Tunnelling contractors who drive road and rail tunnels by drilling and blasting need a two-boom face drilling jumbo with a basket boom. The rig drives up to a fresh face, drills the round of blast holes with both drills at once, lifts people to charge the holes, and backs out before the blast. Now and then it also drills bolt holes square to the roof and walls.

It works in mud, falling water and rock dust on a rough floor, several shifts a day. Between faces there is no supply, so it must travel under its own power. At the face, the site gives electricity and water. The crew already stocks T38 rods and 48 mm bits, which the drills must take. One operator must see both drills from a sheltered seat.

The maker builds each rig to order. This is a premium product, because a lost round costs the contractor far more than a better machine. Like others in its trade, the maker cuts, bends, welds, machines, hardens and paints. It buys from foundries, forges, extruders, moulders, and drive-line, hydraulic and electronics suppliers.

| Need | Target or limit |
|---|---|
| Output | 30 rigs a year |
| Arched face covered from one set-up | 13 m wide, 7.5 m high |
| Blast hole depth | 4.0 m |
| Impact power, each drill | 20 kW |
| Push to be held at any hole | 20 kN |
| Basket load, two people and tools | 400 kg |
| Gaps in basket guard (EN 280) | 550 mm at most |
| Tramming length / width / height | 16.5 / 3.2 / 4.0 m at most |
| Ground clearance | 200 mm at least |
| Mass | 35 t at most |
| Site supply | 690 V three-phase, 135 kW installed |
| Supply point behind the face | up to 80 m |

**Design reasoning**

**What the face asks of the rig**

The hard cases are a wall hole 6.5 m from the centreline, a roof hole with the feed upright, and the drive in with everything folded. Each drill pushes back with 20 kN, at the end of a long boom.

**Getting there and standing still**

1. *Two power sources.* A 110 kW diesel drives four wheels for tramming, and site current drives the drilling. Drilling on diesel would need a larger engine, exhausting at the face. Two 55 kW packs, an 11 kW water pump, a 7.5 kW compressor and a 1.5 kW charger make 130 kW. A powered reel carries 100 m of cable.

2. *Four jacks, the front pair on sliding beams.* Fixed front jacks within the width over the tyres would stand 1.12 m from the centreline. Sliding out to 1.81 m lengthens the righting lever at the front pair by 62%. The front axle lies 300 mm ahead of the boom roots, to carry their overhang.

**Reaching 13 m from a narrow carrier**

3. *Telescopic booms.* From lift pivot to head, a drill boom is 4.5 m closed and 6.1 m out. A fixed 6.1 m boom would make the 15.0 m rig 16.6 m long, which is over the limit.

4. *A feed carried off-centre.* The rod lies 1.0 m from the roll-over axis, so rolling the feed adds 1.0 m of reach in any direction. The outermost wall hole then needs a swing of asin((6.5 − 1.0 − 1.0) / 6.85) = 41°, of the 50° available.

5. *Cylinders on the joints, except roll-over.* A cylinder on a lever cannot turn a full circle, so a bought helical actuator does that. The three swing cylinders cross in plan and therefore lie at three levels.

| Axis | Needs | Gives at working pressure |
|---|---|---|
| Swing, 41° | 20 kN × 5.5 m = 110 kN m | 534 kN × 0.238 m = 127 |
| Lift, roof hole at 30° | about 309 kN m, estimated | 534 kN × 0.549 m = 293 |
| Telescope | about 41 kN, estimated | 89 kN |
| Head tilt, same roof hole | about 72 kN m, estimated | 84; 63 at the ends of travel |
| Head swing, 41° | 20 kN × 1.0 m = 20 kN m | 35 |
| Head swing, bolt hole square to the wall | 20 kN × 1.74 m = 35 kN m | 113 kN × 0.24 m = 27, as the cylinder is pulled |
| Roll-over | about 9 kN m at face holes, about 20 with the feed drawn in and level across the tunnel, both estimated | 21.5, too close to a guess: weigh the feed and work the load out |
| Feed tilt, feed drawn in | about 27 kN m, estimated | 39 level; 239 kN × 0.133 m = 32 at 10° up |
| Feed extension | 20 kN plus about 9 kN of feed | 65 kN |

Holding valves give way at 1.2 times working pressure.

With a 120 mm bore the feed tilt would give only 23 kN m at 10° up, so it has 140 mm. Its collar, 166 mm across, is wider than the 150 mm between the feed holder's sides, so their front edges are hollowed to let it draw right in. The 169 mm left there bear an estimated 30 kN m with about 160 N/mm².

**Booms that bend but do not wear out**

6. *S355 square tubes, 260 mm outside and 220 mm inside.* In the roof hole, 20 kN acts 4.7 m beyond the mouth pads. On the inner tube's 783,000 mm³ that is 120 N/mm² with a 16 mm wall, before the weight is added. The stress with it, and the welds' fatigue, must be worked out against S355's limits. A 12 mm wall would see about 150, so only the basket boom has it. Acetal pads carry the slide. Those at the mouth lie under screwed covers, so they can be changed with the boom in place.

7. *Pins of 42CrMo4 in phosphor bronze bushes.* The swing post turns on two 80 mm pins, 760 mm apart. The estimated lift moment loads each with 309 / 0.76 = 407 kN. That is 40 N/mm² in double shear, and 42 N/mm² on two 60 mm bushes, to be checked against the bronze's limit for slow joints, as is the pins' bending.

**Four metres of hole from a six-metre feed**

8. *Cylinder and ropes.* A direct cylinder with a 4 m stroke would be over 8 m long when extended. Instead, a 2.33 m stroke moves two sheaves, and wire ropes double it to 4.66 m. The 63 mm bore at 175 bar gives 54.6 / 2 = 27 kN at the drill, rated at 25 kN. The 10 mm rope breaks at 100 kN, four times that. Hose drum and middle centraliser ride on the cylinder at half speed.

9. *Extruded aluminium beam.* The carriage, both sleds and the cradle run on its V rails, which have replaceable stainless strips. Holders with TPU pads grip the rails.

**A drill that hits hard and keeps its oil clean**

10. *Hydraulic percussion.* The piston's driving area is 949 − 243 = 706 mm². At 180 bar it pushes with 12.7 kN over a stroke of up to 30 mm, so a blow cannot exceed 381 J. The estimate is 340 J at 70 blows a second, or 24 kW. Oil that leaks along the percussion piston's guides drains before it reaches their seals. A hydraulic damper takes the recoil, sparing the chuck's bearings. A 315 N m motor turns the chuck through 18 and 36 teeth, giving 630 N m.

**Hoses, cables and people**

11. Each drill boom carries three sleeved bundles: head functions, drilling oil, and air with water. They hang in loops at the telescope and head. Each pack draws 229 l/min through a 76 mm hose, at 0.84 m/s.

12. One sealed controller per boom works the valve block for lift and telescope, whose parallel-holding ports keep head or basket parallel. Stop buttons at the tail, in the cabin and in the basket stop the motors and the diesel.

13. The basket has a self-closing gate that opens inward, toe boards and two harness eyes.

**Making 30 a year**

- *Frame, boom forks, cabin, tanks:* plate cut to outline, bent where needed, welded and painted. Thirty sets do not repay casting patterns. Pin holes are cut small and bored in line after welding, since welding moves them.
- *Boom tubes:* sawn from hot-finished square tube and drilled.
- *Pins and bushes:* turned. Pins are zinc-plated and held by keeper screws.
- *Beam and slide holders:* extruded, sawn and drilled. Sixty beams a year use 360 m of one profile. The maker's saw sets the 6 m length.
- *Rail strips:* roll-formed from coil, three 2 m lengths to a rail.
- *Drill pistons, percussion liner and gears:* 16MnCr5, turned, case-hardened and ground; gear teeth are hobbed. Housings are 42CrMo4, but the flushing head is stainless steel.
- *Guard rails:* bent tube.
- *Bought:* engine, gearbox, axles, wheels, cylinders, pumps, valves, switchgear, glass, seat, rods and bits.

**Assembly**

1. Weld the frame and boom support.
2. Fit jacks, axles, engine and gearbox.
3. Add reel, tanks, power packs, cabinet and valves, then the hoods.
4. Furnish the cabin and bolt it to its rubber mounts.
5. Hang the three swing posts, then the basket boom, then the drill booms.
6. Build drills and feeds on the bench, and lay each feed in its cradle once its boom hangs.
7. Fit wheels, hoses and wiring; fill, bleed and test.

Hinged doors and lid hatches give daily access.

**Check against the brief**

| Target | Verdict |
|---|---|
| 30 a year | Processes suit it; not costed |
| Face 13 × 7.5 m | Met: 14.5 m wide, 8.3 m high at full travel |
| Hole 4.0 m | Met: 4.6 m, as the bit starts 60 mm behind the buffer face |
| Impact 20 kW | To be tested; 24 kW estimated |
| Push 20 kN | Face holes to be tested: the swing holds at the brief's edge, and with the feed level and drawn in the feed tilt has 39 kN m, but its load of 27 is an estimate; bolt holes square to the roof to be tested, as they lean on the holding valves of the lift (1.2 × 293 = 352 kN m against about 309) and, at the ends of its travel, of the head tilt (1.2 × 63 = 76 against about 72, a load to be worked out first from the weighed parts); those square to the wall missed, as the head swing holds only about 15 kN there |
| Basket 400 kg | The load takes 3.9 kN × 8.0 m = 31 kN m of the lift's 217, boom level; the weight of boom and basket and the rig's stability must be worked out, then the basket load-tested |
| Guard gaps 550 mm | Met: 538 mm between rails |
| Length 16.5 m | Met: 15.0 m |
| Width 3.2 m | Steelwork 2.8 m with booms straight; with the hose loops tied in, to be tested: hanging free they make it 4.0 m at the heads and 3.4 m at the boom posts, so four ratchet straps, not in the model yet, must be added, one for each head and each drill boom's post, to hold them within 1.6 m of the centreline for tramming and come off before the booms move |
| Height 4.0 m | Met: 3.6 m, but only with the basket boom lowered by about 10°; with that boom level, the basket's top stands at 4.2 m |
| Clearance 200 mm | Met: 250 mm under the front jack feet |
| Mass 35 t | 31.4 t specified, as the pieces add up; oil, fuel, hoses and a water reel come on top, so weigh the first rig |
| 690 V, 135 kW | Met: 130 kW installed; full-load draw with motor losses to be tested |
| Supply 80 m back | Met for current, with 100 m of cable; missed for water, as the rig has no hose reel and the site must lay the hose; a reel with at least 80 m of water hose must be added, its place and mass still to be worked out |
| T38 rods, 48 mm bits | Met for 4,915 mm rods, T38 at the shank and R32 at the 48 mm bit; the buyer must say whether the stock matches |
| Sight of both drills | Not shown: sight lines from the seat past the basket boom must be drawn |
| Mud, water, dust, several shifts | Boom controllers are sealed to IP67 and pivots greased; the wear life of bushes, pads and ropes has to be calculated |

Weak spots, open until settled:

- The lift's holding valve carries a far roof hole (352 kN m), but the cylinder cannot raise the boom against it. It need not: the boom is raised first, and the feed extension then presses the nose on the rock. As the load of 309 kN m is an estimate, the hold must be tested at full reach.
- With the swing at 50° and the feed rolled outward, 20 kN asks 125 kN m, and even the holding valve gives only 123. That lies outside the brief's face, but the controller must limit the push there.
- Bolt holes square to the wall must be drilled with about 15 kN of push, which the head swing can hold. For 20 kN its cylinder needs a 120 mm bore and 60 mm rod, pulling 178 kN × 0.24 m = 43 kN m, and the telescope must stay closed with the feed run out: the boom swing then faces 20 kN × 6.5 m = 130 kN m, and its holding valve gives 1.2 × 429 kN × 0.297 m = 153. Only the end of the cylinder's stroke stops the head, at about 53° inward, so a solid stop must be worked out with the larger cylinder.
- With the head swung inward, the feed beam can strike the head cheeks of its own boom as it rolls over. The controller must stop the roll-over short of them; its limits at each position of head and feed have yet to be worked out.
- Full 25 kN feed exceeds the 20 kN that presses the feed's nose on the rock, so normal drilling must stay below it.
- Drawing back, the feed cylinder has only its ring area: about 13 kN to free a stuck rod. The buyer must be asked whether that is enough; more needs a larger bore.
- Each front tyre carries about 12.5 t, so the wheels are ordered with heavy-ply tyres, and tyre and rim must be rated for that load at the rig's top speed of 12 km/h. Their makers have yet to confirm it; if they allow only a lower speed, the controller must hold the rig to that.

The model that follows has neither the water reel, the hose straps nor the larger head swing cylinder with its stop yet. These, the sums and sight lines left open above, the roll-over's limits and the makers' rating of tyres and rims hold up its release.

design.py (build123d, millimetres) builds the pieces and their assembly, and ends with product, the parts list, where each made piece names the folder of its shop programs. Part 1 of 7:

FILE: design.py
"""Two-boom tunnel face drilling jumbo with a basket boom, on its jacks with the booms spread.

The tail is at y = 0 and the booms point to +y. Each link has a frame of its own: x right, y forward, z up.
"""

import math
from collections import namedtuple
from contextlib import contextmanager
from functools import partial

from build123d import *


# ---- Pivots: flanged pins with keeper screws, in bronze bushes; forks and bosses are bored in line after welding
LUG, LEVER, POST_SIDE = 25, 20, 40  # plate of the forks, of the levers in the head, and of the swing post's sides
PIN_PLAY = 0.1
PIN_HEAD = 8
KEEPER = 16  # from a pin's surface to its M10 keeper screw
ROOT_PIN, MAIN_PIN, WRIST_PIN, SMALL_PIN = 100, 80, 60, 40
BUSH_LENGTHS, GREASE_GROOVE = {ROOT_PIN: 100, MAIN_PIN: 60, WRIST_PIN: 70}, (6, 1.5)  # by pin; width and depth
BUSH_WALL, BUSH_FLANGE, BUSH_PRESS = 7.5, 5, 0.09
WELD_PLAY = 0.3  # of a boss in the plate that it is welded into
END_PLAY = 1  # of a boss or an eye in its fork
POST_GAP, KING_GAP, LIFT_GAP, SWING_GAP, EYE_GAP, WRIST_GAP, LEVER_GAP = 380, 150, 110, 90, 70, 220, 150  # inside the forks

# ---- Boom root; heights from the lift pivot
ROOT_X, ROOT_Y, ROOT_Z = 1000, 6500, 2400  # lengthwise place
KING_Z = (0, -760)  # the two swing bearings
POST_BACK = 105
LIFT_Y = 250
LIFT_BASE, LIFT_EYE = (LIFT_Y, -680), (2150, -320)
SWING_LEVER, SWING_BASE = 320, (1130, -255)
SWING_LEVELS = {"right": -555, "left": -374, "basket": -186}  # the three swing cylinders lie above one another
SUPPORT_BACK, SUPPORT_WALL = -425, 50
GUSSET_TOP, GUSSET_WAIST, GUSSET_FOOT = 60, 285, 520  # how far a gusset reaches behind the support's wall

# ---- Telescope
OUTER, OUTER_TAIL, MOUTH = 260, 95, 3450
INNER, INNER_TAIL, INNER_NOSE = 220, -4150, -250  # from the tilt pivot
BOOM_WALL, BASKET_WALL, TUBE_CORNER = 16, 12, 24  # hot-finished tubes of the drill booms and of the basket boom
BOOM_CLOSED = 4500  # lift pivot to tilt pivot
BASKET_LONGER = 500  # both tubes of the basket boom, so that they overlap at its longer stroke
ZOOM_BASE, ZOOM_EYE = 260, -700  # pins of the telescope cylinder
PAD, PAD_GRID, PAD_Y, TAIL_PAD_Y = 60, (56, 55), MOUTH - 150, INNER_TAIL + 105  # four pads to a wall, near its corners
PAD_PLAY = 0.25  # the pads are faced to suit the tubes as measured
PAD_COVER, PAD_SCREWS = 20, [(-80, 0), (80, 0), (0, -95), (0, 95)]
CLAMP_Y = (1350, 2550, 3080)
BUNDLE, BUNDLE_AT = 70, [(225, -55), (225, -145), (225, -235)]  # hose bundles beside the outer tube
VALVE_BOX_Y, VALVE_BOX = 650, (340, 210, 150)  # length, height, depth
BOARD, BOARD_HOLES = (120, 100, 1.6), [(u, v) for u in (-55, 55) for v in (-45, 45)]
BOARD_PLUGS = {"supply": -50, "solenoids": 50}
BOARD_AT, VALVE_AT, VALVE_SCREWS, VALVE_PORT_Z = -55, 95, (-70, 70), 95
BOARD_CASE, BOARD_SEAT, PLUG_Z = (140, 120, 62), 20, 45  # the board's sealed case; heights of its bosses and its glands
LID_SCREWS, GROMMET, GROMMET_Z = (-60, 60), 90, 85
PINS = {  # diameter, length over the fork
    "Root pin": (ROOT_PIN, POST_GAP + 2 * POST_SIDE),
    "Lift pin": (MAIN_PIN, POST_GAP + 2 * POST_SIDE),
    "King pin": (MAIN_PIN, KING_GAP + 2 * LUG),
    "Lift eye pin": (MAIN_PIN, LIFT_GAP + 2 * LUG),
    "Swing eye pin": (MAIN_PIN, SWING_GAP + 2 * LUG),
    "Wrist pin": (WRIST_PIN, WRIST_GAP + 2 * LUG),
    "Base pin": (SMALL_PIN, WRIST_GAP + 2 * LUG),
    "Eye pin": (WRIST_PIN, LEVER_GAP + 2 * LEVER),
    "Telescope pin": (SMALL_PIN, OUTER + 2 * LUG),
    "Short pin": (SMALL_PIN, EYE_GAP + 2 * LUG),
}

# ---- Head
HEAD_AT = (500, -130)  # swing axis of the head, from the tilt pivot
TILT_BASE, TILT_EYE = (-960, -210), (60, -260)
SLEW_BASE, SLEW_LEVER = (290, -458), 260
LINK_BOX = (140, 290)  # where the tilt link's sides stand between its decks
GUARD_R, EYE_R = 85, 70  # round the pins of the head's cylinders
ROLL_Y, ROLL_LENGTH, ROLL_D, ROLL_TORQUE = 200, 580, 250, 21500
ROLL_BOLTS, OUTPUT_BOLTS, ROLL_PILOT = 285, 190, 80  # bolt circles and spigot of the actuator
DUMP_AT, DUMP_EYE, DUMP_BASE = (340, 380), (173, 181), (955, 20)

# ---- Cradle and feed; the 16 ft feed is the longest whose beam the saw takes
CRADLE_Y, CRADLE_Z, CRADLE_WALL = (-1400, 1050), (100, 250), 8
SADDLE_Y, SLIDE_PLATE = (-1250, 900), 20
CROWD_BASE, CROWD_EYE_Y = (-1000, 160), 5380
BEAM, BEAM_HALF, BEAM_WEB, CHANNEL = 6000, 112, 74, (62, -60)  # the channel's wall and floor
RAIL_X, RAIL_Z, STRIP, STRIP_LENGTH = 116, 75, 1.5, BEAM // 3  # tip of a V rail, and its wear strip
HOLDER, HOLDER_HALF, HOLDER_BOLT_X, HOLDER_BOLT_Y = 240, 45, 46, 80
PAD_LENGTH, PAD_KEEPER, KEEPER_SCREWS = HOLDER - 24, 5, [(18, -29), (18, 29)]  # a holder's pad lies between two end plates
SLIDE_Z = RAIL_Z + HOLDER_HALF  # where the carriages and saddles bear
BEAM_AT = (-4130, CRADLE_Z[1] + SLIDE_PLATE + SLIDE_Z)  # tail of the beam in the cradle, drawn in
BEAM_BOLTS = [(u, v) for u in (-84, 84) for v in (-RAIL_Z, RAIL_Z)]
CROWD_BOLTS = [(u, CROWD_EYE_Y + v) for u in (-62, 62) for v in (-120, 120)]
BULKHEAD_Y, BULKHEAD_BOLTS = 2700, (-90, -45, 45, 90)
CARRIAGE_Y, SLED_Y = (400, 960), (130, 3530)  # middles of the slide holders
RAM_X, RAM_Z = -22, 20  # feed cylinder
RAM_BOLTS = [(0, -35), (0, 35)]
ROPE_X, SHEAVE_Z, SHEAVE, ROPE = 35, 30, 140, 10  # compacted eight-strand rope of grade 2160, which breaks at 100 kN
ROPE_GROOVE, SHEAVE_BEARING = 0.53 * ROPE, (68, 40, 38)  # its radius; outside, bore and width
ROPE_Z, STUD_Z = SHEAVE_Z + SHEAVE / 2, SHEAVE_Z - SHEAVE / 2  # of the runs to the carriage, and to the anchors' studs
ROPE_ANCHOR_Y, ANCHOR = (2905, 3085), (40, 64, 100)  # of the return and feed ropes; its bar
ANCHOR_SCREWS, STUD_OUT, SPANNER_WAY = [(u, v) for u in (-18, 18) for v in (-20, 20)], 52, (56, 54)  # from the anchor's middle: the stud's end; diameter and place of the window at each nut
ANCHOR_X, ANCHOR_Z, ANCHOR_EDGE = CHANNEL[0] - ANCHOR[0] / 2, CHANNEL[1] + ANCHOR[2] / 2, 4  # its round edges clear the channel's corner
CARRIAGE_ANCHOR_Y, ROPE_LUG, TERMINAL = 930, 90, 200
FEED_PORTS = [(20, 19), (52, -3)]  # y and z of the two DN12 hoses into the feed cylinder's rod
FEED_UNIONS, FEED_LANES = (100, 55), [(BEAM_WEB + 20, z) for z in (11, -11)]  # their heights in the bulkhead, and their x and z along the beam
DRUM_AT, DRUM_D, DRUM_PITCH, DRUM_GROOVES = (140, -60), 290, 45, 6
DRILL_HOSE, AIR_HOSE = 30, 16
TAIL_PLATE_Y, BUFFER_SEAT, BUFFER = -280, 50, 140  # the bit draws back 60 behind the buffer's face
DRILL_Y, DRILL_FOOT = 175, 87
ROD_Z = SLIDE_Z + SLIDE_PLATE + DRILL_FOOT
ROD, DRILL_TRAVEL = 4915, 4660
GUIDE_SCREWS = (-52, 52)

# ---- Rock drill, along its own z from the motor's tail
COVER_Z, BODY_Z, CASE_Z, LID_Z, FLUSH_Z, SNOUT_Z, SHANK_TIP = 170, 230, 630, 720, 760, 895, 1000
MODULE, CHUCK_TEETH, PINION_TEETH, BACKLASH = 4, 36, 18, 0.2
PINION_Y = MODULE * (CHUCK_TEETH + PINION_TEETH) / 2
GEAR_ROOMS, SEATS = [MODULE * (teeth + 2) + 6 for teeth in (CHUCK_TEETH, PINION_TEETH)], (99.98, 51.99)  # K7, for bearings 32013, and 6205 or NU 205
CHUCK_BEARING, PINION_BEARING = 23, 15  # widths
SHIM, END_FLOAT = 1, 0.05  # the shim is peeled to give the chuck this float
TEETH_Z, POCKET_Z, STRIKE_Z, CHUCK_HEX = (672, 716), 668, 642, 46
CHUCK_Z = (POCKET_Z - CHUCK_BEARING, LID_Z + CHUCK_BEARING)
DRILL_HALF, DRILL_TOP, DRILL_ROOF, BODY_HIGH = 95, 160, 55, 165
SHAFT_TUBE, TUBE_SEAT, OIL_WAY = (50, 3), 50.2, 20
TIE_RODS = [(u, v) for u in (-70, 70) for v in (-62, 62)]
DOWEL_X, DOWEL_Y = 70, PINION_Y - 10
DRILL_BOLTS = [(u, v) for u in (-25, 25) for v in (270, 510)]
OIL_X, PILOT_Y, PLUG, PORT_STUD = 68, -64, (16, 14), 14
OIL_WAYS = {OIL_X: 287, -OIL_X: 400}  # x of the pressure and return ways: z of their accumulators
MOTOR_BOLTS, MOTOR_PILOT = (-53.2, 53.2), 82.55  # SAE A two-bolt flange
FLUSH_BOLTS, FLUSH_FLANGE, FLUSH_PILOT, SNOUT_R = 140, 40, 84, 48
SHANK_COLLAR, COLLAR_Z, SHANK_FLOAT = 56, (752, 762), 16  # an idle blow takes the piston 11 mm on, past the front port, into its oil cushion
STOP_RING, SHANK_BUSH, WATER_SEAT = (60, 12), (84, 27), (40, 5)  # diameter, and length or depth
GUIDE, LINER_D, LAND_D, STEM_D, FRONT_STEM_D, NOSE_D, PISTON_STROKE = 55, 95, 53, 40, 50, 38, 30
SLEEVE_D, GUIDE_PLAY, LAND_PLAY = LINER_D - 0.03, 0.05, 0.14  # the piston's axis strays 0.055 at most, and its lands have 0.07 a side
RING_Z, LINER_Z, LANDS_Z = BODY_Z + GUIDE - 5, (306, 490), (396, 426, 449, 468)
PISTON_TAIL, NECK_Z = 215, (572, 580)
LEAK_OFF, GUIDE_SEAL_Z, GUIDE_RING_Z = 33, 41, (12, 44)  # along a guide from its oil side: bearing, drained groove, seal
DAMPER_Z, DAMPER_D, DAMPER_TRAVEL = (LINER_Z[1] + GUIDE, 605), (60, 76), 8  # its liner's ends; its piston's stem and collar
DAMPER_FEED_Z, DAMPER_DRAIN_Z, DAMPER_SEAL_Z = 580, 600, 15
DAMPER_ROOM = DAMPER_FEED_Z - 3
SPOOL_D, SPOOL_PLAY, SPOOL_TRAVEL = (66, 64, 62), 0.08, 5
LINER_PORTS = {"pilot": (6, 312), "bias": (6, 335), "vent": (6, 356), "return": (10, 374), "drain": (8, 428), "signal": (8, 449), "front": (10, 474)}  # diameter, z
AIR_Z = 692

# ---- Basket, from its levelling pivot
BASKET_HALF, BASKET_Y, BASKET_FLOOR, BASKET_TOP = 520, (60, 1160), 470, 1810
BASKET_POST_X, BASKET_RAILS, RAIL_TUBE = 355, (1110, 1690), 42.4  # no gap is over the 550 of EN 280
TUBE_WALL = 3.2
BASKET_RIBS = (250, 850)
STANCHION, GATE_POST_Y, HARNESS_Z = 50, 700, 1150  # the gate is in the right side
JUNCTION_Z, JUNCTION, JUNCTION_SCREWS = 550, (180, 100, 70), (-102, 102)  # the box on the basket's back
TRAY_X = -275
TRAY_EDGE = 2 * TRAY_X + OUTER / 2

# ---- Carrier
AXLE_Z, REAR_AXLE_Y, FRONT_AXLE_Y = 735, 2150, 6800  # the jacks hold the tyres 50 clear; the front axle lies ahead of the boom roots
TYRE_D, TYRE_W, RIM_D, WHEEL_BOLTS = 1370, 375, 610, 335  # 14.00-24
HUB_X, HUB_FACE, OVER_TYRES = 860, 200, 2500
KINGPIN_X, STEER_ARM, STEER_Z, STEER_BASE_X = 780, 380, 170, -230
STEER_RANGE, ROCK_RANGE = (-30, 30), (-8, 8)
TRUNNION, TRUNNION_Y, PINION_FLANGE = 80, 245, 340
PEDESTAL_Y, PEDESTAL, AXLE_HANGER = TRUNNION_Y + END_PLAY + BUSH_FLANGE, 50, 60  # one pedestal and its hanger take the axle's whole braking force
AXLE_HALF, ROCK_STOP = 100, 80  # half the rear axle's beam, and half the length of the stop above it
FRAME_X, FRAME, FRAME_Y, BELLY = 400, 40, (150, 6150), 452  # inner face of a rail, its plate, its ends and its underside
DECK_Z, DECK, DECK_X = 1680, 20, 1165
DECK_TOP = DECK_Z + DECK
ARCH_Y, TREAD_Z = (1266, 3010, 4260, 4760), (560, 930, 1300)
BEARER_Y, BEARER_TOP, BEARER_X = {"radiator": 1390, "fan end": 1650, "flywheel end": 2300, "gearbox": 3670}, 1175, 330
CRANK_Z, BELL_Y, OUTPUT_Y = 1480, 2500, (2880, 3570)
PACK_AT, BAY_AT, MOUNT_AT = (830, 1800), (880, 3390), (750, (4500, 5230))
TANKS, TANK_Z, TANK_HIGH, TANK_DEEP = {"oil": (3640, 1090), "fuel": (4055, 260)}, 1080, 860, 680  # middle and length
TANK_PORT_X, FILLER_X, FILLER_Y = 105, TANK_DEEP - 110, TANKS["fuel"][0]  # both fillers stand in the open deck behind the cabin
TWIN, BUS, LEAD, MAIN_HOSE, WATER_HOSE, TRAM_HOSE = 20, 12, 8, 32, 48, 25
SUCTION, TRAM_SUCTION = 90, 48  # DN76 and DN38: 0.9 m/s
PRESSURE_HOSE, ROTATION_HOSE, RETURN_HOSE, TANK_RETURN = 38, 28, 50, 78  # DN25 and DN19: 5 m/s; DN38 and DN63: 3.4 and 2.5 m/s
TANK_PORTS = {"oil": [(SUCTION, TANK_PORT_X, 440), (SUCTION, TANK_PORT_X, 240), (TRAM_SUCTION, TANK_PORT_X, 60)], "fuel": [(TWIN, TANK_PORT_X, -70)]}
RETURN_AT, BAFFLE_Y, MANHOLE, DRAIN_X = (750, 900), -200, 260, 560
LANES = {"jack": 615, "reel": 640, "steering": 640, "brake": 665, "pressure": 710, "rotation": 840, "water": 900, "air": 950}  # x of the hoses under a deck
ISOLATOR_AT, FOOT_BOLTS = (1070, 1295), [(-60, 0), (60, 0)]
BUMPER_Z, FLOOR_TOP, TAIL_HALF, TAIL_Y, CORNER_Y = 745, 945, 1088, 24, 220
BODY_HALF, OPENING_HALF, OPENING_TOP, BAND_Z, LID_LEVEL = DECK_X + 12, 670, 1510, 1765, 2062
HOOD_Y, HOOD_LENGTH, HOOD_COUNT, HOOD_X, HOOD_TOP, SHOULDER_TOP = 500, 1100, 3, 600, 2400, 2360
HOOD_END = HOOD_Y + HOOD_COUNT * HOOD_LENGTH
TAIL_LAMP_X, REVERSE_LAMP_X, LAMP_Z, BAND = 940, 745, 1905, 6
REAR_JACK, FRONT_JACK_X, JACK_STROKE, JACK_IN = (1065, 1000), 1810, 500, 360  # how far a rear jack's foot rises off the floor
OUTRIGGER_Y, OUTRIGGER_Z, OUTRIGGER_HALF, JACK_SEAT = {-1: FRONT_AXLE_Y + 855, 1: FRONT_AXLE_Y + 1105}, 640, 850, 885
REEL_AT, REEL_D, REEL_HALF, REEL_STAND, REEL_END = (250, 660, 1490), 950, 270, 325, 450
BOOSTER_AT, BATTERY_AT = (-530, 340), (1010, 700)

# ---- Cabin
CABIN_PLAN = [(490, 3900), (995, 4400), (995, 5300), (600, 5700)]
ROOF_PLAN = [(505, 3865), (1030, 4385), (1030, 5400), (640, 5800)]
CABIN_FLOOR, EAVES, ROOF_TOP, WALL = DECK_TOP + 80, 3515, 3650, 4
DOORWAY, DOOR_TOP, HINGE_Z, LATCH_AT = (4540, 5200), 3460, (2100, 3100), (4595, 2450)

Pose = namedtuple("Pose", "side swing lift zoom tilt slew roll dump crowd", defaults=(0, 0, 0, 0))
POSES = {"right": Pose(1, 41, 14, 1600, -9, -27, -14, 2, 100),
         "left": Pose(-1, 48.5, 15.3, 1600, -11, -33.5, 6, 2, 100),
         "basket": Pose(1, 2.4, 20, 1900, -20)}
SWING_RANGE, BASKET_SWING_RANGE, LIFT_RANGE, TILT_RANGE = (-45, 50), (-45, 45), (-30, 55), (-55, 30)
SLEW_RANGE, ROLL_RANGE, DUMP_RANGE = (-50, 45), (-179, 179), (-90, 10)

# ---- Cylinders: bore, rod, stroke, closed length, pin, the forks at the base and the eye (0: a tapped rod end), and the pressure on the piston side,
# which the valve banks' port reliefs keep lower where a long rod would buckle or a pin bend; and the height of the valve on the barrel
BAR = 210
Ram = namedtuple("Ram", "name bore rod stroke closed pin base_gap eye_gap bar valve", defaults=(BAR, 40))
SWING_RAM = Ram("Swing", 180, 80, 480, 880, MAIN_PIN, SWING_GAP, SWING_GAP)
BASKET_SWING_RAM = SWING_RAM._replace(name="Basket swing", bore=140)
LIFT_RAM = Ram("Lift", 180, 100, 930, 1810, MAIN_PIN, LIFT_GAP, LIFT_GAP)  # holds the boom and the thrust of a roof hole at full reach
BASKET_LIFT_RAM = LIFT_RAM._replace(name="Basket lift", bore=140, rod=90)
ZOOM_RAM = Ram("Telescope", 90, 70, 1600, BOOM_CLOSED + ZOOM_EYE - ZOOM_BASE, SMALL_PIN, OUTER - 2 * BOOM_WALL, INNER - 2 * BOOM_WALL, 140, 35)
BASKET_RAM = ZOOM_RAM._replace(name="Basket telescope", stroke=2400, closed=ZOOM_RAM.closed + BASKET_LONGER,
                               base_gap=OUTER - 2 * BASKET_WALL, eye_gap=INNER - 2 * BASKET_WALL, bar=95)
WRIST_RAM = Ram("Wrist", 100, 56, 405, 768, WRIST_PIN, WRIST_GAP, LEVER_GAP)
TILT_RAM = WRIST_RAM._replace(name="Head tilt", bore=140, rod=70)  # holds head, feed and thrust on roof and floor holes
DUMP_RAM = TILT_RAM._replace(name="Feed tilt", bar=155)  # it pushes as hard as it pulls
CROWD_RAM = Ram("Extension", 63, 45, 1650, BEAM_AT[0] + CROWD_EYE_Y - CROWD_BASE[0], SMALL_PIN, WRIST_GAP - 2 * CRADLE_WALL, 0, 110)
SPREAD_RAM = Ram("Outrigger", 63, 40, 690, 1160, SMALL_PIN, EYE_GAP, 0, 100)
STEER_RAM = Ram("Steering", 80, 45, 420, 800, SMALL_PIN, EYE_GAP, EYE_GAP)

S355, S235, ALLOY, CASE_STEEL = "structural steel S355", "mild steel S235", "alloy steel 42CrMo4", "case-hardening steel 16MnCr5"
BRONZE, ACETAL, STAINLESS, LIGHT_ALLOY = "phosphor bronze", "acetal (POM)", "stainless steel 304", "aluminium 6063-T6"
ORANGE, RUST, GREY, BLACK = "#e8451f paint", "#93341f paint", "#3d404b paint", "#202225 paint"
WHITE, YELLOW, SAND, BLUE = "#d5d9e0 paint", "#d9a91c paint", "#a8946a paint", "#2f5478 paint"
X, Y, Z = Vector(1, 0, 0), Vector(0, 1, 0), Vector(0, 0, 1)
SIDES = (-1, 1)
CUT = Mode.SUBTRACT

PIECES, MAKERS = {}, {}


# ======== Features that many pieces share

def title(make):
    return make if isinstance(make, str) else make.__name__[5:].replace("_", " ").capitalize()


def made(finish, material=S355, **words):
    def enter(make):
        PIECES[title(make)], MAKERS[title(make)] = {"folder": make.__name__[5:], "material": material, "finish": finish, **words}, make
        return make
    return enter


def bought(what, finish=None, kg=None, material="steel", name=None, **words):
    def enter(make):
        unit = {"finish": finish, "material": material} if finish else {}
        PIECES[name or title(make)] = {"bought": what, **unit, **({"grams": round(kg * 1000, 1)} if kg else {}), **words}
        MAKERS[name or title(make)] = make
        return make
    return enter


def thread(d, spots, way, depth, male=False, pitch=None):
    pitch = pitch or {3: 0.5, 6: 1, 8: 1.25, 10: 1.5, 12: 1.75, 16: 2, 20: 2.5, 24: 3, 32: 12.7, 38: 15.6}[d]
    return [{"male": male, "d": d, "pitch": pitch, "from": list(Vector(s)), "to": list(Vector(s) + way * depth)} for s in spots]


def at(spot, way=Z, x=None):
    """The place whose z points along way."""
    return Plane(spot, x or (Y if abs(way.X) > 0.9 else X), way).location


def polar(r, angle, centre=(0, 0)):
    return centre[0] + r * math.cos(math.radians(angle)), centre[1] + r * math.sin(math.radians(angle))


def bolt_circle(d, count, start=0):
    return [polar(d / 2, start + 360 * k / count) for k in range(count)]


def grid(u, v, centre=(0, 0)):
    return [(centre[0] + a * u, centre[1] + b * v) for a in SIDES for b in SIDES]


def both(*half):
    """The corners of a right half, followed by their mirror images."""
    return [*half, *((-c[0], *c[1:]) for c in reversed(half) if c[0])]


def belt(*discs, mode=Mode.ADD):
    """Sketches a band drawn anticlockwise round discs (u, v, radius): no radius is a corner, a negative one a hollow."""
    discs, runs, edges = [(Vector(d[0], d[1]), d[2] if len(d) > 2 else 0) for d in discs], [], []
    for (a, ra), (b, rb) in zip(discs, discs[1:] + discs[:1]):
        along, lean = (b - a).normalized(), (ra - rb) / (b - a).length
        out = along * lean + along.cross(Z) * math.sqrt(1 - lean**2)
        runs.append((a + out * ra, b + out * rb))
    for (start, end), (following, _) in zip(runs, runs[1:] + runs[:1]):
        edges.append(Edge.make_line(start, end))
        if (following - end).length > 1e-6:
            edges.append(Edge.make_tangent_arc(end, end - start, following))
    add(Face(Wire(edges)), mode=mode)


def outline(*corners, mode=Mode.ADD):
    """Sketches a polygon of corners (u, v) or (u, v, fillet radius)."""
    corners, discs = [(Vector(c[0], c[1]), c[2] if len(c) > 2 else 0) for c in corners], []
    if sum(a.cross(b).Z for (a, _), (b, _) in zip(corners, corners[1:] + corners[:1])) < 0:
        corners.reverse()
    for k, (corner, r) in enumerate(corners):
        a, b = (corner - corners[k - 1][0]).normalized(), (corners[(k + 1) % len(corners)][0] - corner).normalized()
        centre = corner + (b - a) * (r / abs(a.cross(b).Z)) if r else corner
        discs.append((centre.X, centre.Y, math.copysign(r, a.cross(b).Z)))
    belt(*discs, mode=mode)


def folded(t, r, *corners):
    """Sketches a bent sheet's section: it lies left of the line through the corners, with inside radius r or a corner's own."""
    line = [Vector(c[0], c[1]) for c in corners]
    lefts = [Z.cross((b - a).normalized()) for a, b in zip(line, line[1:])]
    near, far = [], []
    for c, spot, a, b in zip(corners, line, lefts[:1] + lefts, lefts + lefts[-1:]):
        inside, turn, back = c[2] if len(c) > 2 else r, a.cross(b).Z, spot + (a + b) * (t / (1 + a.dot(b)))
        radii = (0, 0) if abs(turn) < 1e-9 else (inside + t, inside) if turn > 0 else (inside, inside + t)
        near.append((spot.X, spot.Y, radii[0]))
        far.append((back.X, back.Y, radii[1]))
    outline(*near, *reversed(far))


def panel(u0, u1, v0, v1, r=0, mode=Mode.ADD):
    outline((u0, v0, r), (u1, v0, r), (u1, v1, r), (u0, v1, r), mode=mode)


def box_section(w, h, wall, corner=None):
    corner = corner or 2 * wall
    RectangleRounded(w, h, corner)
    RectangleRounded(w - 2 * wall, h - 2 * wall, corner - wall, mode=CUT)


def holes(d, *spots):
    with Locations(*spots):
        Circle(d / 2, mode=CUT)


def keepers(d):
    """How far a pin's keeper screws lie from its axis; the large pins have two."""
    return [s * (d / 2 + KEEPER) for s in (SIDES if d >= MAIN_PIN else [1])]


def pin_hole(d, spot=(0, 0), keeper=180):
    holes(d, spot)
    holes(10, *(polar(r, keeper, spot) for r in keepers(d)))


def slots(length, width, *spots, rotation=0, mode=CUT):
    with Locations(*spots):
        SlotOverall(length, width, rotation=rotation, mode=mode)


def block(x0, x1, y0, y1, z0, z1, r=0, along=Axis.Z, mode=Mode.ADD):
    solid = Solid.make_box(abs(x1 - x0), abs(y1 - y0), abs(z1 - z0), Plane((min(x0, x1), min(y0, y1), min(z0, z1))))
    add(solid.fillet(r, solid.edges().filter_by(along) if along else solid.edges()) if r else solid, mode=mode)


def boss(d, length, way, *starts, mode=Mode.ADD):
    add([Solid.make_cylinder(d / 2, length, Plane(at(s, way))) for s in starts], mode=mode)


def bore(d, depth, way, *starts):
    boss(d, depth, way, *starts, mode=CUT)


def turned(*corners, place=Location(), mode=Mode.ADD):
    """Revolves corners (radius, z) about the z axis of a place."""
    with BuildSketch(Plane.XZ) as section:
        outline(*corners)
    add(place * revolve(section.sketch, Axis.Z, mode=Mode.PRIVATE), mode=mode)


def centre_hole(z, inward):
    """The corners of a 60 degree centre, from the axis to the end face at z."""
    return [(0, z + 4 * inward), (2.31, z)]


def sleeve(outside, inside, z0, z1, lead=1):
    a, b = inside / 2, outside / 2
    turned((a + lead, z0), (b - lead, z0), (b, z0 + lead), (b, z1 - lead), (b - lead, z1), (a + lead, z1), (a, z1 - lead), (a, z0 + lead))


def groove(d0, d1, z0, z1):
    turned((d0 / 2, z0), (d1 / 2, z0), (d1 / 2, z1), (d0 / 2, z1), mode=CUT)


def bent_tube(d, wall, radius, *corners):
    with BuildLine(mode=Mode.PRIVATE) as line:
        FilletPolyline(*corners, radius=radius)
    with BuildSketch(Plane(corners[0], z_dir=Vector(corners[1]) - Vector(corners[0]))) as section:
        Circle(d / 2)
        Circle(d / 2 - wall, mode=CUT)
    sweep(section.sketch, line.wire())


def gear_teeth(count, root_fillet=0):
    """Sketches a spur gear of 20 degrees, with a tooth on +x."""
    pitch, edges = MODULE * count / 2, []
    base, root, tip = pitch * math.cos(math.radians(20)), pitch - 1.25 * MODULE, pitch + MODULE

    def half(r):
        roll = [math.tan(a) - a for a in (math.radians(20), math.acos(min(base / r, 1)))]
        return math.degrees((math.pi * MODULE / 2 - BACKLASH) / (2 * pitch) + roll[0] - roll[1])

    radii = [max(base, root) + (tip - max(base, root)) * (k / 5) ** 1.5 for k in range(6)]
    for k in range(count):
        mid = 360 * k / count
        flanks = [[Vector(polar(r, mid + s * half(r))) for r in radii] for s in SIDES]
        feet = [polar(root, mid + s * half(root)) for s in SIDES]
        edges += [Edge.make_spline(f) for f in flanks] + [Edge.make_line(p, f[0]) for p, f in zip(feet, flanks) if root < base]
        edges += [Edge.make_three_point_arc(flanks[0][-1], polar(tip, mid), flanks[1][-1]),
                  Edge.make_three_point_arc(feet[1], polar(root, mid + 180 / count), polar(root, mid + 360 / count - half(root)))]
    face = Face(Wire.combine(edges)[0])
    add(face.fillet_2d(root_fillet, [v for v in face.vertices() if Vector(v).length < root + 0.01]) if root_fillet else face)


# ======== Standard parts and cylinders. Screws are of class 10.9, and go in with medium threadlocker

HEX_HEADS = {6: (10, 4), 8: (13, 5.3), 10: (16, 6.4), 12: (18, 7.5), 16: (24, 10), 20: (30, 12.5), 24: (36, 15)}


def hexagon(across, z0, z1, mode=Mode.ADD):
    with BuildSketch(Plane.XY.offset(z0)) as section:
        RegularPolygon(across / 2, 6, major_radius=False)
    extrude(section.sketch, z1 - z0, mode=mode)


def make_bolt(d, length, cap):
    across, high = HEX_HEADS.get(d, (5.5, 3))
    with BuildPart() as part:
        boss(d, length, -Z, (0, 0, 0))
        if cap:
            boss(across, d, Z, (0, 0, 0))
            hexagon(0.85 * d, 0.45 * d, d, CUT)
        else:
            hexagon(across, 0, high)
    return part.part


def bolt(d, length, cap=False):
    name = f"{'Cap screw' if cap else 'Bolt'} M{d}x{length}"
    bought(f"{'ISO4762' if cap else 'ISO4017'} M{d}x{length}", name=name)(partial(make_bolt, d, length, cap))
    return name


NUT_HIGH = {6: 5.2, 10: 8.4, 16: 14.8, 20: 18}


def make_nut(d):
    with BuildPart() as part:
        hexagon(HEX_HEADS[d][0], 0, NUT_HIGH[d])
        bore(d, NUT_HIGH[d], Z, (0, 0, 0))
    return part.part


def nut(d):
    bought(f"ISO4032 M{d}", name=f"Nut M{d}")(partial(make_nut, d))
    return f"Nut M{d}"


GLANDS = {8: (16, 20, 22), 12: (20, 24, 25), 16: (25, 29, 28), 28: (40, 45, 36), 36: (50, 55, 42)}  # thickest cable: thread, across flats, height


def make_cable_gland(cable_d):
    d, across, high = GLANDS[cable_d]
    with BuildPart() as part:
        turned((0, -8), (d / 2, -8), (d / 2, high, 2), (0, high))
        hexagon(across, 0, 5)
        hexagon(across, 9, high - 5)
        bore(cable_d, high + 8, Z, (0, 0, -8))
    return part.part


def gland_size(cable_d):
    return min(size for size in GLANDS if size >= cable_d)


def gland_thread(cable_d):
    return GLANDS[gland_size(cable_d)][0]


def cable_gland(cable_d):
    d = gland_thread(cable_d)
    name, stud = f"Cable gland M{d}", thread(d, [(0, 0, 0)], -Z, 8, True, 1.5)
    bought(f"cable gland M{d}x1.5 with strain relief, IP68", "nickel", material="brass", name=name, threads=stud)(partial(make_cable_gland, gland_size(cable_d)))
    return name


def ram_sizes(ram):
    """Outside of the barrel, radius of an eye, and where the barrel begins and ends."""
    eye = ram.pin * 0.85
    return ram.bore + (12 if ram.bore < 80 else 20), eye, eye + 45, ram.closed - eye - 65


def make_ram_barrel(ram):
    outside, eye, tail, nose = ram_sizes(ram)
    wide, bevel = ram.base_gap - END_PLAY, outside // 7
    with BuildPart() as part:
        turned((0, tail), (outside / 2 - bevel, tail), (outside / 2, tail + bevel), (outside / 2, nose - 50), (outside / 2 + 3, nose - 47), (outside / 2 + 3, nose),
               (ram.rod / 2 + 0.05, nose), (ram.rod / 2 + 0.05, nose - 70), (ram.bore / 2, nose - 70), (ram.bore / 2, tail + 25), (0, tail + 25), place=at((0, 0, 0), Y))
        boss(2 * eye, wide, X, (-wide / 2, 0, 0))
        boss(min(wide, 2 * eye, outside) - 18, tail + 1, Y, (0, 0, 0))
        block(-24, 24, tail + 20, tail + 140, ram.bore / 2 + 1, outside / 2 + ram.valve, 5)  # counterbalance valve and stroke sensor plug
        bore(ram.pin, wide, X, (-wide / 2, 0, 0))
    return part.part


def make_ram_rod(ram):
    _, eye, tail, _ = ram_sizes(ram)
    wide, neck = ram.eye_gap - END_PLAY, min(ram.rod, ram.eye_gap - 10, 2 * eye - 10) / 2 - 1
    with BuildPart() as part:
        end = [(ram.rod / 2, ram.closed - eye - 55), (neck, ram.closed - eye - 45), (neck, ram.closed)] if ram.eye_gap else [(ram.rod / 2, ram.closed)]
        turned((0, tail + 26), (ram.bore / 2 - 0.05, tail + 26), (ram.bore / 2 - 0.05, tail + 76), (ram.rod / 2, tail + 76), *end, (0, ram.closed), place=at((0, 0, 0), Y))
        if ram.eye_gap:
            boss(2 * eye, wide, X, (-wide / 2, ram.closed, 0))
            bore(ram.pin, wide, X, (-wide / 2, ram.closed, 0))
        else:
            bore(20, 36, -Y, (0, ram.closed, 0))
    return part.part


for size in (SWING_RAM, BASKET_SWING_RAM, LIFT_RAM, BASKET_LIFT_RAM, ZOOM_RAM, BASKET_RAM, WRIST_RAM, TILT_RAM, DUMP_RAM, CROWD_RAM, SPREAD_RAM, STEER_RAM):
    sold_as = f"hydraulic cylinder {size.bore}/{size.rod} x {size.stroke}, for {size.pin} mm pins, {BAR} bar, with counterbalance valve and stroke sensor"
    bought(sold_as, ORANGE, name=f"{size.name} cylinder barrel")(partial(make_ram_barrel, size))
    tapped = {} if size.eye_gap else {"threads": thread(20, [(0, size.closed, 0)], -Y, 36)}
    bought(sold_as, "chrome", material="steel, hard chromed", name=f"{size.name} cylinder rod", **tapped)(partial(make_ram_rod, size))


@bought("shaft circlip DIN 471 40 x 1.75, groove 37.5 x 1.85", "blackened spring steel", 0.006, "spring steel", flexible=True)
def make_circlip():
    with BuildPart() as part:
        with BuildSketch():
            with Locations((0, 0.9)):
                Circle(22.3)
            panel(-7.8, 7.8, -24.5, -11, 1)
            holes(37.5, (0, 0))
            panel(-2.8, 2.8, -30, 0, mode=CUT)
            holes(2.5, (-5.3, -21.6), (5.3, -21.6))
        extrude(amount=1.75)
    return part.part


# ======== Pins, bushes and bosses

def flanged_pin(d, grip):
    r, rim = (d - PIN_PLAY) / 2, d / 2 + KEEPER + 12
    with BuildPart() as part:
        turned(*centre_hole(-grip - 3, 1), (r - 1, -grip - 3), (r, -grip), (r, 0), (rim, 0), (rim, PIN_HEAD - 1), (rim - 1, PIN_HEAD), (0, PIN_HEAD))
        bore(11, PIN_HEAD, Z, *((x, 0, 0) for x in keepers(d)))
    return part.part


@made("zinc steel", ALLOY)
def make_root_pin():
    return flanged_pin(*PINS["Root pin"])


@made("zinc steel", ALLOY)
def make_lift_pin():
    return flanged_pin(*PINS["Lift pin"])


@made("zinc steel", ALLOY)
def make_king_pin():
    return flanged_pin(*PINS["King pin"])


@made("zinc steel", ALLOY)
def make_lift_eye_pin():
    return flanged_pin(*PINS["Lift eye pin"])


@made("zinc steel", ALLOY)
def make_swing_eye_pin():
    return flanged_pin(*PINS["Swing eye pin"])


@made("zinc steel", ALLOY)
def make_wrist_pin():
    return flanged_pin(*PINS["Wrist pin"])


@made("zinc steel", ALLOY)
def make_base_pin():
    return flanged_pin(*PINS["Base pin"])


@made("zinc steel", ALLOY)
def make_eye_pin():
    return flanged_pin(*PINS["Eye pin"])


@made("zinc steel", ALLOY)
def make_telescope_pin():
    return flanged_pin(*PINS["Telescope pin"])


@made("zinc steel", ALLOY)
def make_short_pin():
    return flanged_pin(*PINS["Short pin"])


def flanged_bush(d, length):
    r, seat = (d + 0.06) / 2, d / 2 + BUSH_WALL + BUSH_PRESS / 2  # the bore closes to size when it is pressed in
    with BuildPart() as part:
        turned((r, -length), (seat - 1, -length), (seat, 3 - length), (seat, 0), (r + 18, 0), (r + 18, BUSH_FLANGE), (r + 1, BUSH_FLANGE), (r, BUSH_FLANGE - 1))
    return part.part


@made("bronze", BRONZE)
def make_root_bush():
    length, (wide, deep) = BUSH_LENGTHS[ROOT_PIN], GREASE_GROOVE
    with BuildPart() as part:
        add(flanged_bush(ROOT_PIN, length))
        groove(0, ROOT_PIN + 2 * deep + 1, -(length + wide) / 2, (wide - length) / 2)
        block(0, ROOT_PIN / 2 + deep, -wide / 2, wide / 2, -length, BUSH_FLANGE, mode=CUT)  # takes the grease to the ring groove and the thrust face
    return part.part


@made("bronze", BRONZE)
def make_main_bush():
    return flanged_bush(MAIN_PIN, BUSH_LENGTHS[MAIN_PIN])


@made("bronze", BRONZE)
def make_wrist_bush():
    return flanged_bush(WRIST_PIN, BUSH_LENGTHS[WRIST_PIN])


def boss_half(gap):
    return (gap - END_PLAY) / 2 - BUSH_FLANGE


def boss_d(pin):
    return 1.75 * pin


def pivot_boss(pin, gap):
    with BuildPart() as part:
        sleeve(boss_d(pin), pin + 2 * BUSH_WALL, -boss_half(gap), boss_half(gap))
        bore(6, 9, -X, X * boss_d(pin) / 2)
        bore(4, boss_d(pin) / 2, X, (0, 0, 0))  # grease way to the room between the bushes
    return part.part


@bought("cone grease nipple M6 to DIN 71412", "zinc steel", 0.003, threads=thread(6, [(0, 0, 0)], -Z, 5.5, True))
def make_grease_nipple():
    with BuildPart() as part:
        turned((1.25, -5.5), (3, -5.5), (3, 3), (2.45, 4.4), (2.45, 5.8), (3.25, 6.8), (3.25, 7.9), (1.6, 10.5), (0, 10.5), (0, 0), (1.25, 0))
        hexagon(7, 0, 3)
    return part.part


def boss_hole(pin, spot=(0, 0)):
    holes(boss_d(pin) + WELD_PLAY, spot)


@made(ORANGE)
def make_king_boss():
    return pivot_boss(MAIN_PIN, KING_GAP)


@made(ORANGE)
def make_root_boss():
    return pivot_boss(ROOT_PIN, POST_GAP)


@made(ORANGE)
def make_wrist_boss():
    return pivot_boss(WRIST_PIN, WRIST_GAP)


# ======== Swing post, about the swing axis at the height of the lift pivot

POST_Z, POST_HALF = (KING_Z[1] - 90, KING_Z[0] + 105), POST_GAP / 2 + POST_SIDE
PIN_WAY = 140  # a hole that lets an upright pin and its flange down


@made(ORANGE)
def make_post_back():
    with BuildPart() as part:
        with BuildSketch(Plane.XZ):
            panel(-POST_HALF, POST_HALF, *POST_Z)
        extrude(amount=LUG / 2, both=True)
    return part.part


@made(ORANGE)
def make_post_side():
    with BuildPart() as part:
        with BuildSketch(Plane.YZ):
            belt((POST_BACK + LUG, POST_Z[0]), (*LIFT_BASE, 105), (LIFT_Y, 0, 115), (POST_BACK + LUG, POST_Z[1]))
            pin_hole(ROOT_PIN, (LIFT_Y, 0))
            pin_hole(MAIN_PIN, LIFT_BASE)
        extrude(amount=POST_SIDE / 2, both=True)
    return part.part


@made(ORANGE)
def make_post_web():  # closes the post to a box, against the swing cylinder's torque
    with BuildPart() as part:
        with BuildSketch(Plane.XZ):
            panel(-POST_GAP / 2, POST_GAP / 2, LIFT_BASE[1] + 80, -175)
        extrude(amount=LUG / 2, both=True)
    return part.part


@made(ORANGE)
def make_post_ear():  # as wide as the post, so that its force goes straight into the sides
    with BuildPart() as part:
        with BuildSketch():
            belt((POST_HALF, POST_BACK), (-POST_HALF, POST_BACK), (0, 0, 100))
            boss_hole(MAIN_PIN)
        extrude(amount=LUG / 2, both=True)
    return part.part


@made(ORANGE)
def make_swing_arm():
    with BuildPart() as part:
        with BuildSketch():
            belt((POST_HALF, POST_BACK), (-POST_HALF, POST_BACK), (0, -SWING_LEVER, 85))
            pin_hole(MAIN_PIN, (0, -SWING_LEVER), 270)
            holes(PIN_WAY, (0, 0))
        extrude(amount=LUG / 2, both=True)
    return part.part


@made(ORANGE)
def make_post_spacer():  # bored with the post's side, it carries the pin up to the cylinder's eye
    with BuildPart() as part:
        sleeve(boss_d(MAIN_PIN), MAIN_PIN, LIFT_GAP / 2, POST_GAP / 2)
    return part.part


# ======== Outer boom, about the lift pivot

def boom_tube(size, wall, tail, nose, pad_d, pad_y, pin_y):
    with BuildPart() as part:
        with BuildSketch(Plane.XZ.offset(-nose)):
            box_section(size, size, wall, TUBE_CORNER)
        extrude(amount=nose - tail)
        for angle in range(0, 360, 90):
            out = Z.rotate(Axis.Y, angle)
            bore(pad_d, wall, -out, *(out * size / 2 + Y * v + out.cross(Y) * u for u, v in grid(*PAD_GRID, (0, pad_y))))
        bore(SMALL_PIN + 2, size, X, (-size / 2, pin_y, 0))
    return part.part


@made(ORANGE)
def make_outer_tube(longer=0, wall=BOOM_WALL):
    return boom_tube(OUTER, wall, OUTER_TAIL, MOUTH + longer, PAD + 1, PAD_Y + longer, ZOOM_BASE)


@made(ORANGE)
def make_basket_outer_tube():
    return make_outer_tube(BASKET_LONGER, BASKET_WALL)


@made(ORANGE)
def make_root_cheek():
    with BuildPart() as part:
        with BuildSketch(Plane.YZ):
            belt((0, 0, 112), (330, -100), (420, 0, 35), (330, 100))
            boss_hole(ROOT_PIN)
            pin_hole(SMALL_PIN, (ZOOM_BASE, 0))
        extrude(amount=LUG / 2, both=True)
    return part.part


@made(ORANGE)
def make_lift_saddle():  # carries the lugs' force out to the tube's side walls
    with BuildPart() as part:
        with BuildSketch():
            RectangleRounded(OUTER - 10, 860, 40)
        extrude(amount=-LUG)
    return part.part


@made(ORANGE)
def make_lift_lug():  # hollow behind the eye, where the barrel passes with the boom right down
    eye, top = LIFT_EYE[0], -OUTER / 2 - LUG
    with BuildPart() as part:
        with BuildSketch(Plane.YZ):
            belt((eye + 380, top), (eye - 380, top), (eye - 380, top - 20), (eye - 215, LIFT_EYE[1] + 5, -110), (*LIFT_EYE, 85))
            pin_hole(MAIN_PIN, LIFT_EYE)
        extrude(amount=LUG / 2, both=True)
    return part.part


@made(ORANGE)
def make_pad_housing():
    with BuildPart() as part:
        with BuildSketch():
            RectangleRounded(204, 260, 20)
            holes(PAD + 0.8, *grid(*PAD_GRID))
            holes(16, *PAD_SCREWS)
        extrude(amount=20)
    return part.part


@made(ORANGE)
def make_pad_cover():
    with BuildPart() as part:
        with BuildSketch():
            RectangleRounded(204, 234, 22)
            holes(17.5, *PAD_SCREWS)
        extrude(amount=PAD_COVER)
    return part.part


@made("white plastic", ACETAL)
def make_mouth_pad():
    top = (OUTER - INNER) / 2 + 20
    with BuildPart() as part:
        turned((0, PAD_PLAY), (PAD / 2 - 2, PAD_PLAY), (PAD / 2, PAD_PLAY + 2), (PAD / 2, top - 1), (PAD / 2 - 1, top), (0, top))
    return part.part


@made("white plastic", ACETAL)
def make_tail_pad(wall=BOOM_WALL):  # its spigot is pressed into the inner tube's wall
    top = (OUTER - INNER) / 2 - wall - PAD_PLAY
    with BuildPart() as part:
        turned((0, -14), (11.5, -14), (12.54, -12), (12.54, 0), (PAD / 2, 0), (PAD / 2, top - 2), (PAD / 2 - 2, top), (0, top))
    return part.part


@made("white plastic", ACETAL)
def make_basket_tail_pad():
    return make_tail_pad(BASKET_WALL)


@made(ORANGE)
def make_mouth_ring():
    with BuildPart() as part:
        with BuildSketch(Plane.XZ):
            RectangleRounded(OUTER + 70, OUTER + 70, 45)
            RectangleRounded(OUTER - 2 * BASKET_WALL + 2, OUTER - 2 * BASKET_WALL + 2, 12, mode=CUT)
        extrude(amount=-20)
    return part.part


@made(ORANGE)
def make_hose_hanger():
    with BuildPart() as part:
        with BuildSketch(Plane.XZ):
            belt((OUTER / 2, 40), (OUTER / 2, -100), (*BUNDLE_AT[2], 55), (*BUNDLE_AT[0], 55))
            holes(BUNDLE + 8, *BUNDLE_AT)
        extrude(amount=5, both=True)
    return part.part


@made(ORANGE)
def make_valve_box_back():
    with BuildPart() as part:
        with BuildSketch():
            Rectangle(*VALVE_BOX[:2])
            holes(8, *((VALVE_AT, v) for v in VALVE_SCREWS))
            holes(6, *((BOARD_AT, v) for v in VALVE_SCREWS))
        extrude(amount=12)
    return part.part


@made(ORANGE)
def make_valve_box_end():
    with BuildPart() as part:
        with BuildSketch(Plane.YZ):
            panel(-VALVE_BOX[1] / 2, VALVE_BOX[1] / 2, 12, VALVE_BOX[2])
            holes(GROMMET, (0, GROMMET_Z))
        extrude(amount=6, both=True)
        chamfer(part.edges().filter_by(Axis.X).group_by(Axis.Z)[-1], 5)
        bore(6, 18, -Z, *((0, v, VALVE_BOX[2]) for v in LID_SCREWS))
    return part.part


def grommet(hole, clear, plate):
    with BuildPart() as part:
        sleeve(hole + 6, clear, -plate / 2 - 4, plate / 2 + 4)
        groove(hole, hole + 6, -plate / 2, plate / 2)
    return part.part


@bought("hose grommet 80 for a 90 mm hole in 12 mm plate", "black rubber", 0.04, "rubber NBR")
def make_grommet():
    return grommet(GROMMET, GROMMET - 10, 12)


@bought("split hose grommet 70 for a 78 mm hole in 10 mm plate", "black rubber", 0.03, "rubber NBR")
def make_hanger_grommet():  # grips the bundle, and keeps it off the plate's edge
    return grommet(BUNDLE + 8, BUNDLE, 10)


CASE_SCREWS = grid(BOARD_CASE[0] / 2 - 5, BOARD_CASE[1] / 2 - 5)
CASE_GLANDS = [(d, Vector(s * BOARD_CASE[0] / 2, 0, PLUG_Z), X * s) for s, d in zip(SIDES, (BUS, LEAD))]  # cable, mouth, way out


@bought("die-cast enclosure 140 x 120 x 62, IP67, with mounting flanges", "aluminium", 0.8, "aluminium",
        threads=thread(3, [(u, v, BOARD_SEAT) for u, v in BOARD_HOLES] + [(u, v, BOARD_CASE[2]) for u, v in CASE_SCREWS], -Z, 9)
        + [t for d, mouth, way in CASE_GLANDS for t in thread(gland_thread(d), [mouth], -way, 8, pitch=1.5)])
def make_board_case():
    x, y, high = BOARD_CASE[0] / 2, BOARD_CASE[1] / 2, BOARD_CASE[2]
    with BuildPart() as part:
        block(-x, x, -y, y, 0, high, 5)
        block(-25, 25, -y - 20, y + 20, 0, 4, 6)
        block(8 - x, x - 8, 8 - y, y - 8, 4, high, 3, mode=CUT)
        boss(8, BOARD_SEAT, Z, *((u, v, 0) for u, v in BOARD_HOLES))
        bore(3, 9, -Z, *((u, v, BOARD_SEAT) for u, v in BOARD_HOLES), *((u, v, high) for u, v in CASE_SCREWS))
        bore(6.6, 4, Z, *((0, v, 0) for v in VALVE_SCREWS))
        for d, mouth, way in CASE_GLANDS:
            bore(gland_thread(d), 8, -way, mouth)
    return part.part


@bought("lid with seal for the die-cast enclosure 140 x 120, IP67", "aluminium", 0.18, "aluminium")
def make_board_case_lid():
    with BuildPart() as part:
        with BuildSketch():
            RectangleRounded(*BOARD_CASE[:2], 5)
            holes(3.4, *CASE_SCREWS)
        extrude(amount=4)
    return part.part


@made(ORANGE, S235)
def make_valve_box_cover():
    length, half, top = VALVE_BOX[0], VALVE_BOX[1] / 2 + 4, VALVE_BOX[2] + 3
    with BuildPart() as part:
        with BuildSketch(Plane.YZ):
            folded(3, 4, (half, 2), (half, top), (-half, top), (-half, 2))
        extrude(amount=length / 2 + 6, both=True)
        bore(6.6, 3, -Z, *((s * (length / 2 - 6), v, top) for s in SIDES for v in LID_SCREWS))
    return part.part


@made("green", "FR4")
def make_valve_board():
    with BuildPart() as part:
        with BuildSketch():
            Rectangle(*BOARD[:2])
            holes(3.2, *BOARD_HOLES)
        extrude(amount=BOARD[2])
    return part.part


@bought("male-female hexagon standoff M3 x 10 + 6, 5.5 across flats, brass", "brass", 0.0022, "brass",
        threads=thread(3, [(0, 0, -0.75)], -Z, 5.25, True) + thread(3, [(0, 0, 10)], -Z, 6))
def make_standoff():
    with BuildPart() as part:
        boss(6.49, 10, Z, (0, 0, 0))
        chamfer(part.edges().filter_by(GeomType.CIRCLE), 0.44)
        with BuildSketch():
            RegularPolygon(2.75, 6, major_radius=False, rotation=30)
        extrude(amount=10, mode=Mode.INTERSECT)
        bore(3, 6, -Z, (0, 0, 10))
        turned((0, -6), (1.2, -6), (1.5, -5.7), (1.5, -0.75), (1.175, -0.75), (1.175, 0), (0, 0))
    return part.part


@bought("boom valve block with lift and telescope sections, parallel-holding ports, hand lowering and four 24 V 0.8 A solenoids, IP67", "blackened steel", 9)
def make_boom_valve():
    with BuildPart() as part:
        block(-45, 45, -85, 85, 0, 10, 8)
        block(-45, 45, -52, 52, 10, 100, 4)
        boss(36, 35, Z, *((u, v, 100) for u, v in grid(22, 26)))
        bore(9, 10, Z, *((0, v, 0) for v in VALVE_SCREWS))
    return part.part

# ======== Inner boom, about the tilt pivot

@made(RUST)
def make_inner_tube(longer=0, wall=BOOM_WALL):
    return boom_tube(INNER, wall, INNER_TAIL - longer, INNER_NOSE, 25, TAIL_PAD_Y - longer, ZOOM_EYE)


@made(RUST)
def make_basket_inner_tube():
    return make_inner_tube(BASKET_LONGER, BASKET_WALL)


@made(RUST)
def make_inner_tube_cap():  # keeps the tube's nose square under the head's torque; water drains past its corners
    clear = INNER - 2 * BOOM_WALL - WELD_PLAY
    with BuildPart() as part:
        with BuildSketch(Plane.XZ):
            RectangleRounded(clear, clear, TUBE_CORNER)
        extrude(amount=12)
    return part.part


@made(ORANGE)
def make_head_cheek():
    with BuildPart() as part:
        with BuildSketch(Plane.YZ):
            belt((0, 0, 82), (-330, 80, 80), (-950, 60, 35), (*TILT_BASE, EYE_R), (-520, -150, 110))
            pin_hole(WRIST_PIN)
            pin_hole(WRIST_PIN, TILT_BASE)
            pin_hole(SMALL_PIN, (ZOOM_EYE, 0))
            slots(260, 120, (-450, 0))
        extrude(amount=LUG / 2, both=True)
    return part.part


# ======== Tilt link, about the tilt pivot: its two decks guard the head swing cylinder

@made(ORANGE)
def make_link_side():
    top, bottom, (back, front) = HEAD_AT[1] + WRIST_GAP / 2, HEAD_AT[1] - WRIST_GAP / 2, LINK_BOX
    with BuildPart() as part:
        with BuildSketch(Plane.YZ):
            belt((0, 0, 80), (*TILT_EYE, EYE_R), (back, bottom - LUG), (back, bottom), (front, bottom), (front, top), (back, top), (back, top + LUG))
            boss_hole(WRIST_PIN)
            pin_hole(WRIST_PIN, TILT_EYE)
        extrude(amount=LEVER / 2, both=True)
    return part.part


@made(ORANGE)
def make_link_web():  # keeps the link square under the swung head's torque
    with BuildPart() as part:
        with BuildSketch(Plane.XZ):
            Rectangle(LEVER_GAP, WRIST_GAP)
        extrude(amount=LEVER / 2, both=True)
    return part.part


@made(ORANGE)
def make_link_deck():
    with BuildPart() as part:
        with BuildSketch():
            belt((-108, LINK_BOX[0]), (SLEW_BASE[0] - GUARD_R - 40, LINK_BOX[0] - 40, -40), (*SLEW_BASE, GUARD_R), (SLEW_BASE[0], 300, GUARD_R), (0, HEAD_AT[0], 82), (-108, LINK_BOX[1]))
            pin_hole(WRIST_PIN, (0, HEAD_AT[0]), 270)
            pin_hole(WRIST_PIN, SLEW_BASE, 270)
        extrude(amount=LUG / 2, both=True)
    return part.part


@made(ORANGE, S235)
def make_link_guard():
    x, y, r = *SLEW_BASE, GUARD_R - 6
    with BuildPart() as part:
        with BuildSketch():
            folded(4, r - 10, (x - r, y + 40), (x - r, y - r + 3), (x + r, y - r + 3), (x + r, 280))
        extrude(amount=WRIST_GAP / 2, both=True)
        block(x, x + r, 130, 220, -60, 60, 15, Axis.X, CUT)
    return part.part


# ======== Head, about its swing axis, and the roll-over

@made(ORANGE)
def make_head_plate():
    with BuildPart() as part:
        with BuildSketch():
            belt((165, ROLL_Y - LUG), (-135, ROLL_Y - LUG), (0, 0, 80), (SLEW_LEVER, 0, EYE_R))
            boss_hole(WRIST_PIN)
            pin_hole(WRIST_PIN, (SLEW_LEVER, 0), 270)
        extrude(amount=LEVER / 2, both=True)
    return part.part


ROLL_HOLES = bolt_circle(ROLL_BOLTS, 8, 22.5)
OUTPUT_HOLES = [polar(OUTPUT_BOLTS / 2, a + b) for a in (90, 270) for b in (-36, -12, 12, 36)]
ROLL_ACTUATOR = f"helical hydraulic rotary actuator, 360 degrees, {ROLL_TORQUE} N m at 210 bar, with thrust bearings, holding valve and angle sensor"


@made(ORANGE)
def make_head_flange():
    with BuildPart() as part:
        with BuildSketch():
            Circle(ROLL_BOLTS / 2 + 28)
            holes(20, *ROLL_HOLES)
            holes(ROLL_PILOT + 0.5, (0, 0))
        extrude(amount=-LUG)
    return part.part
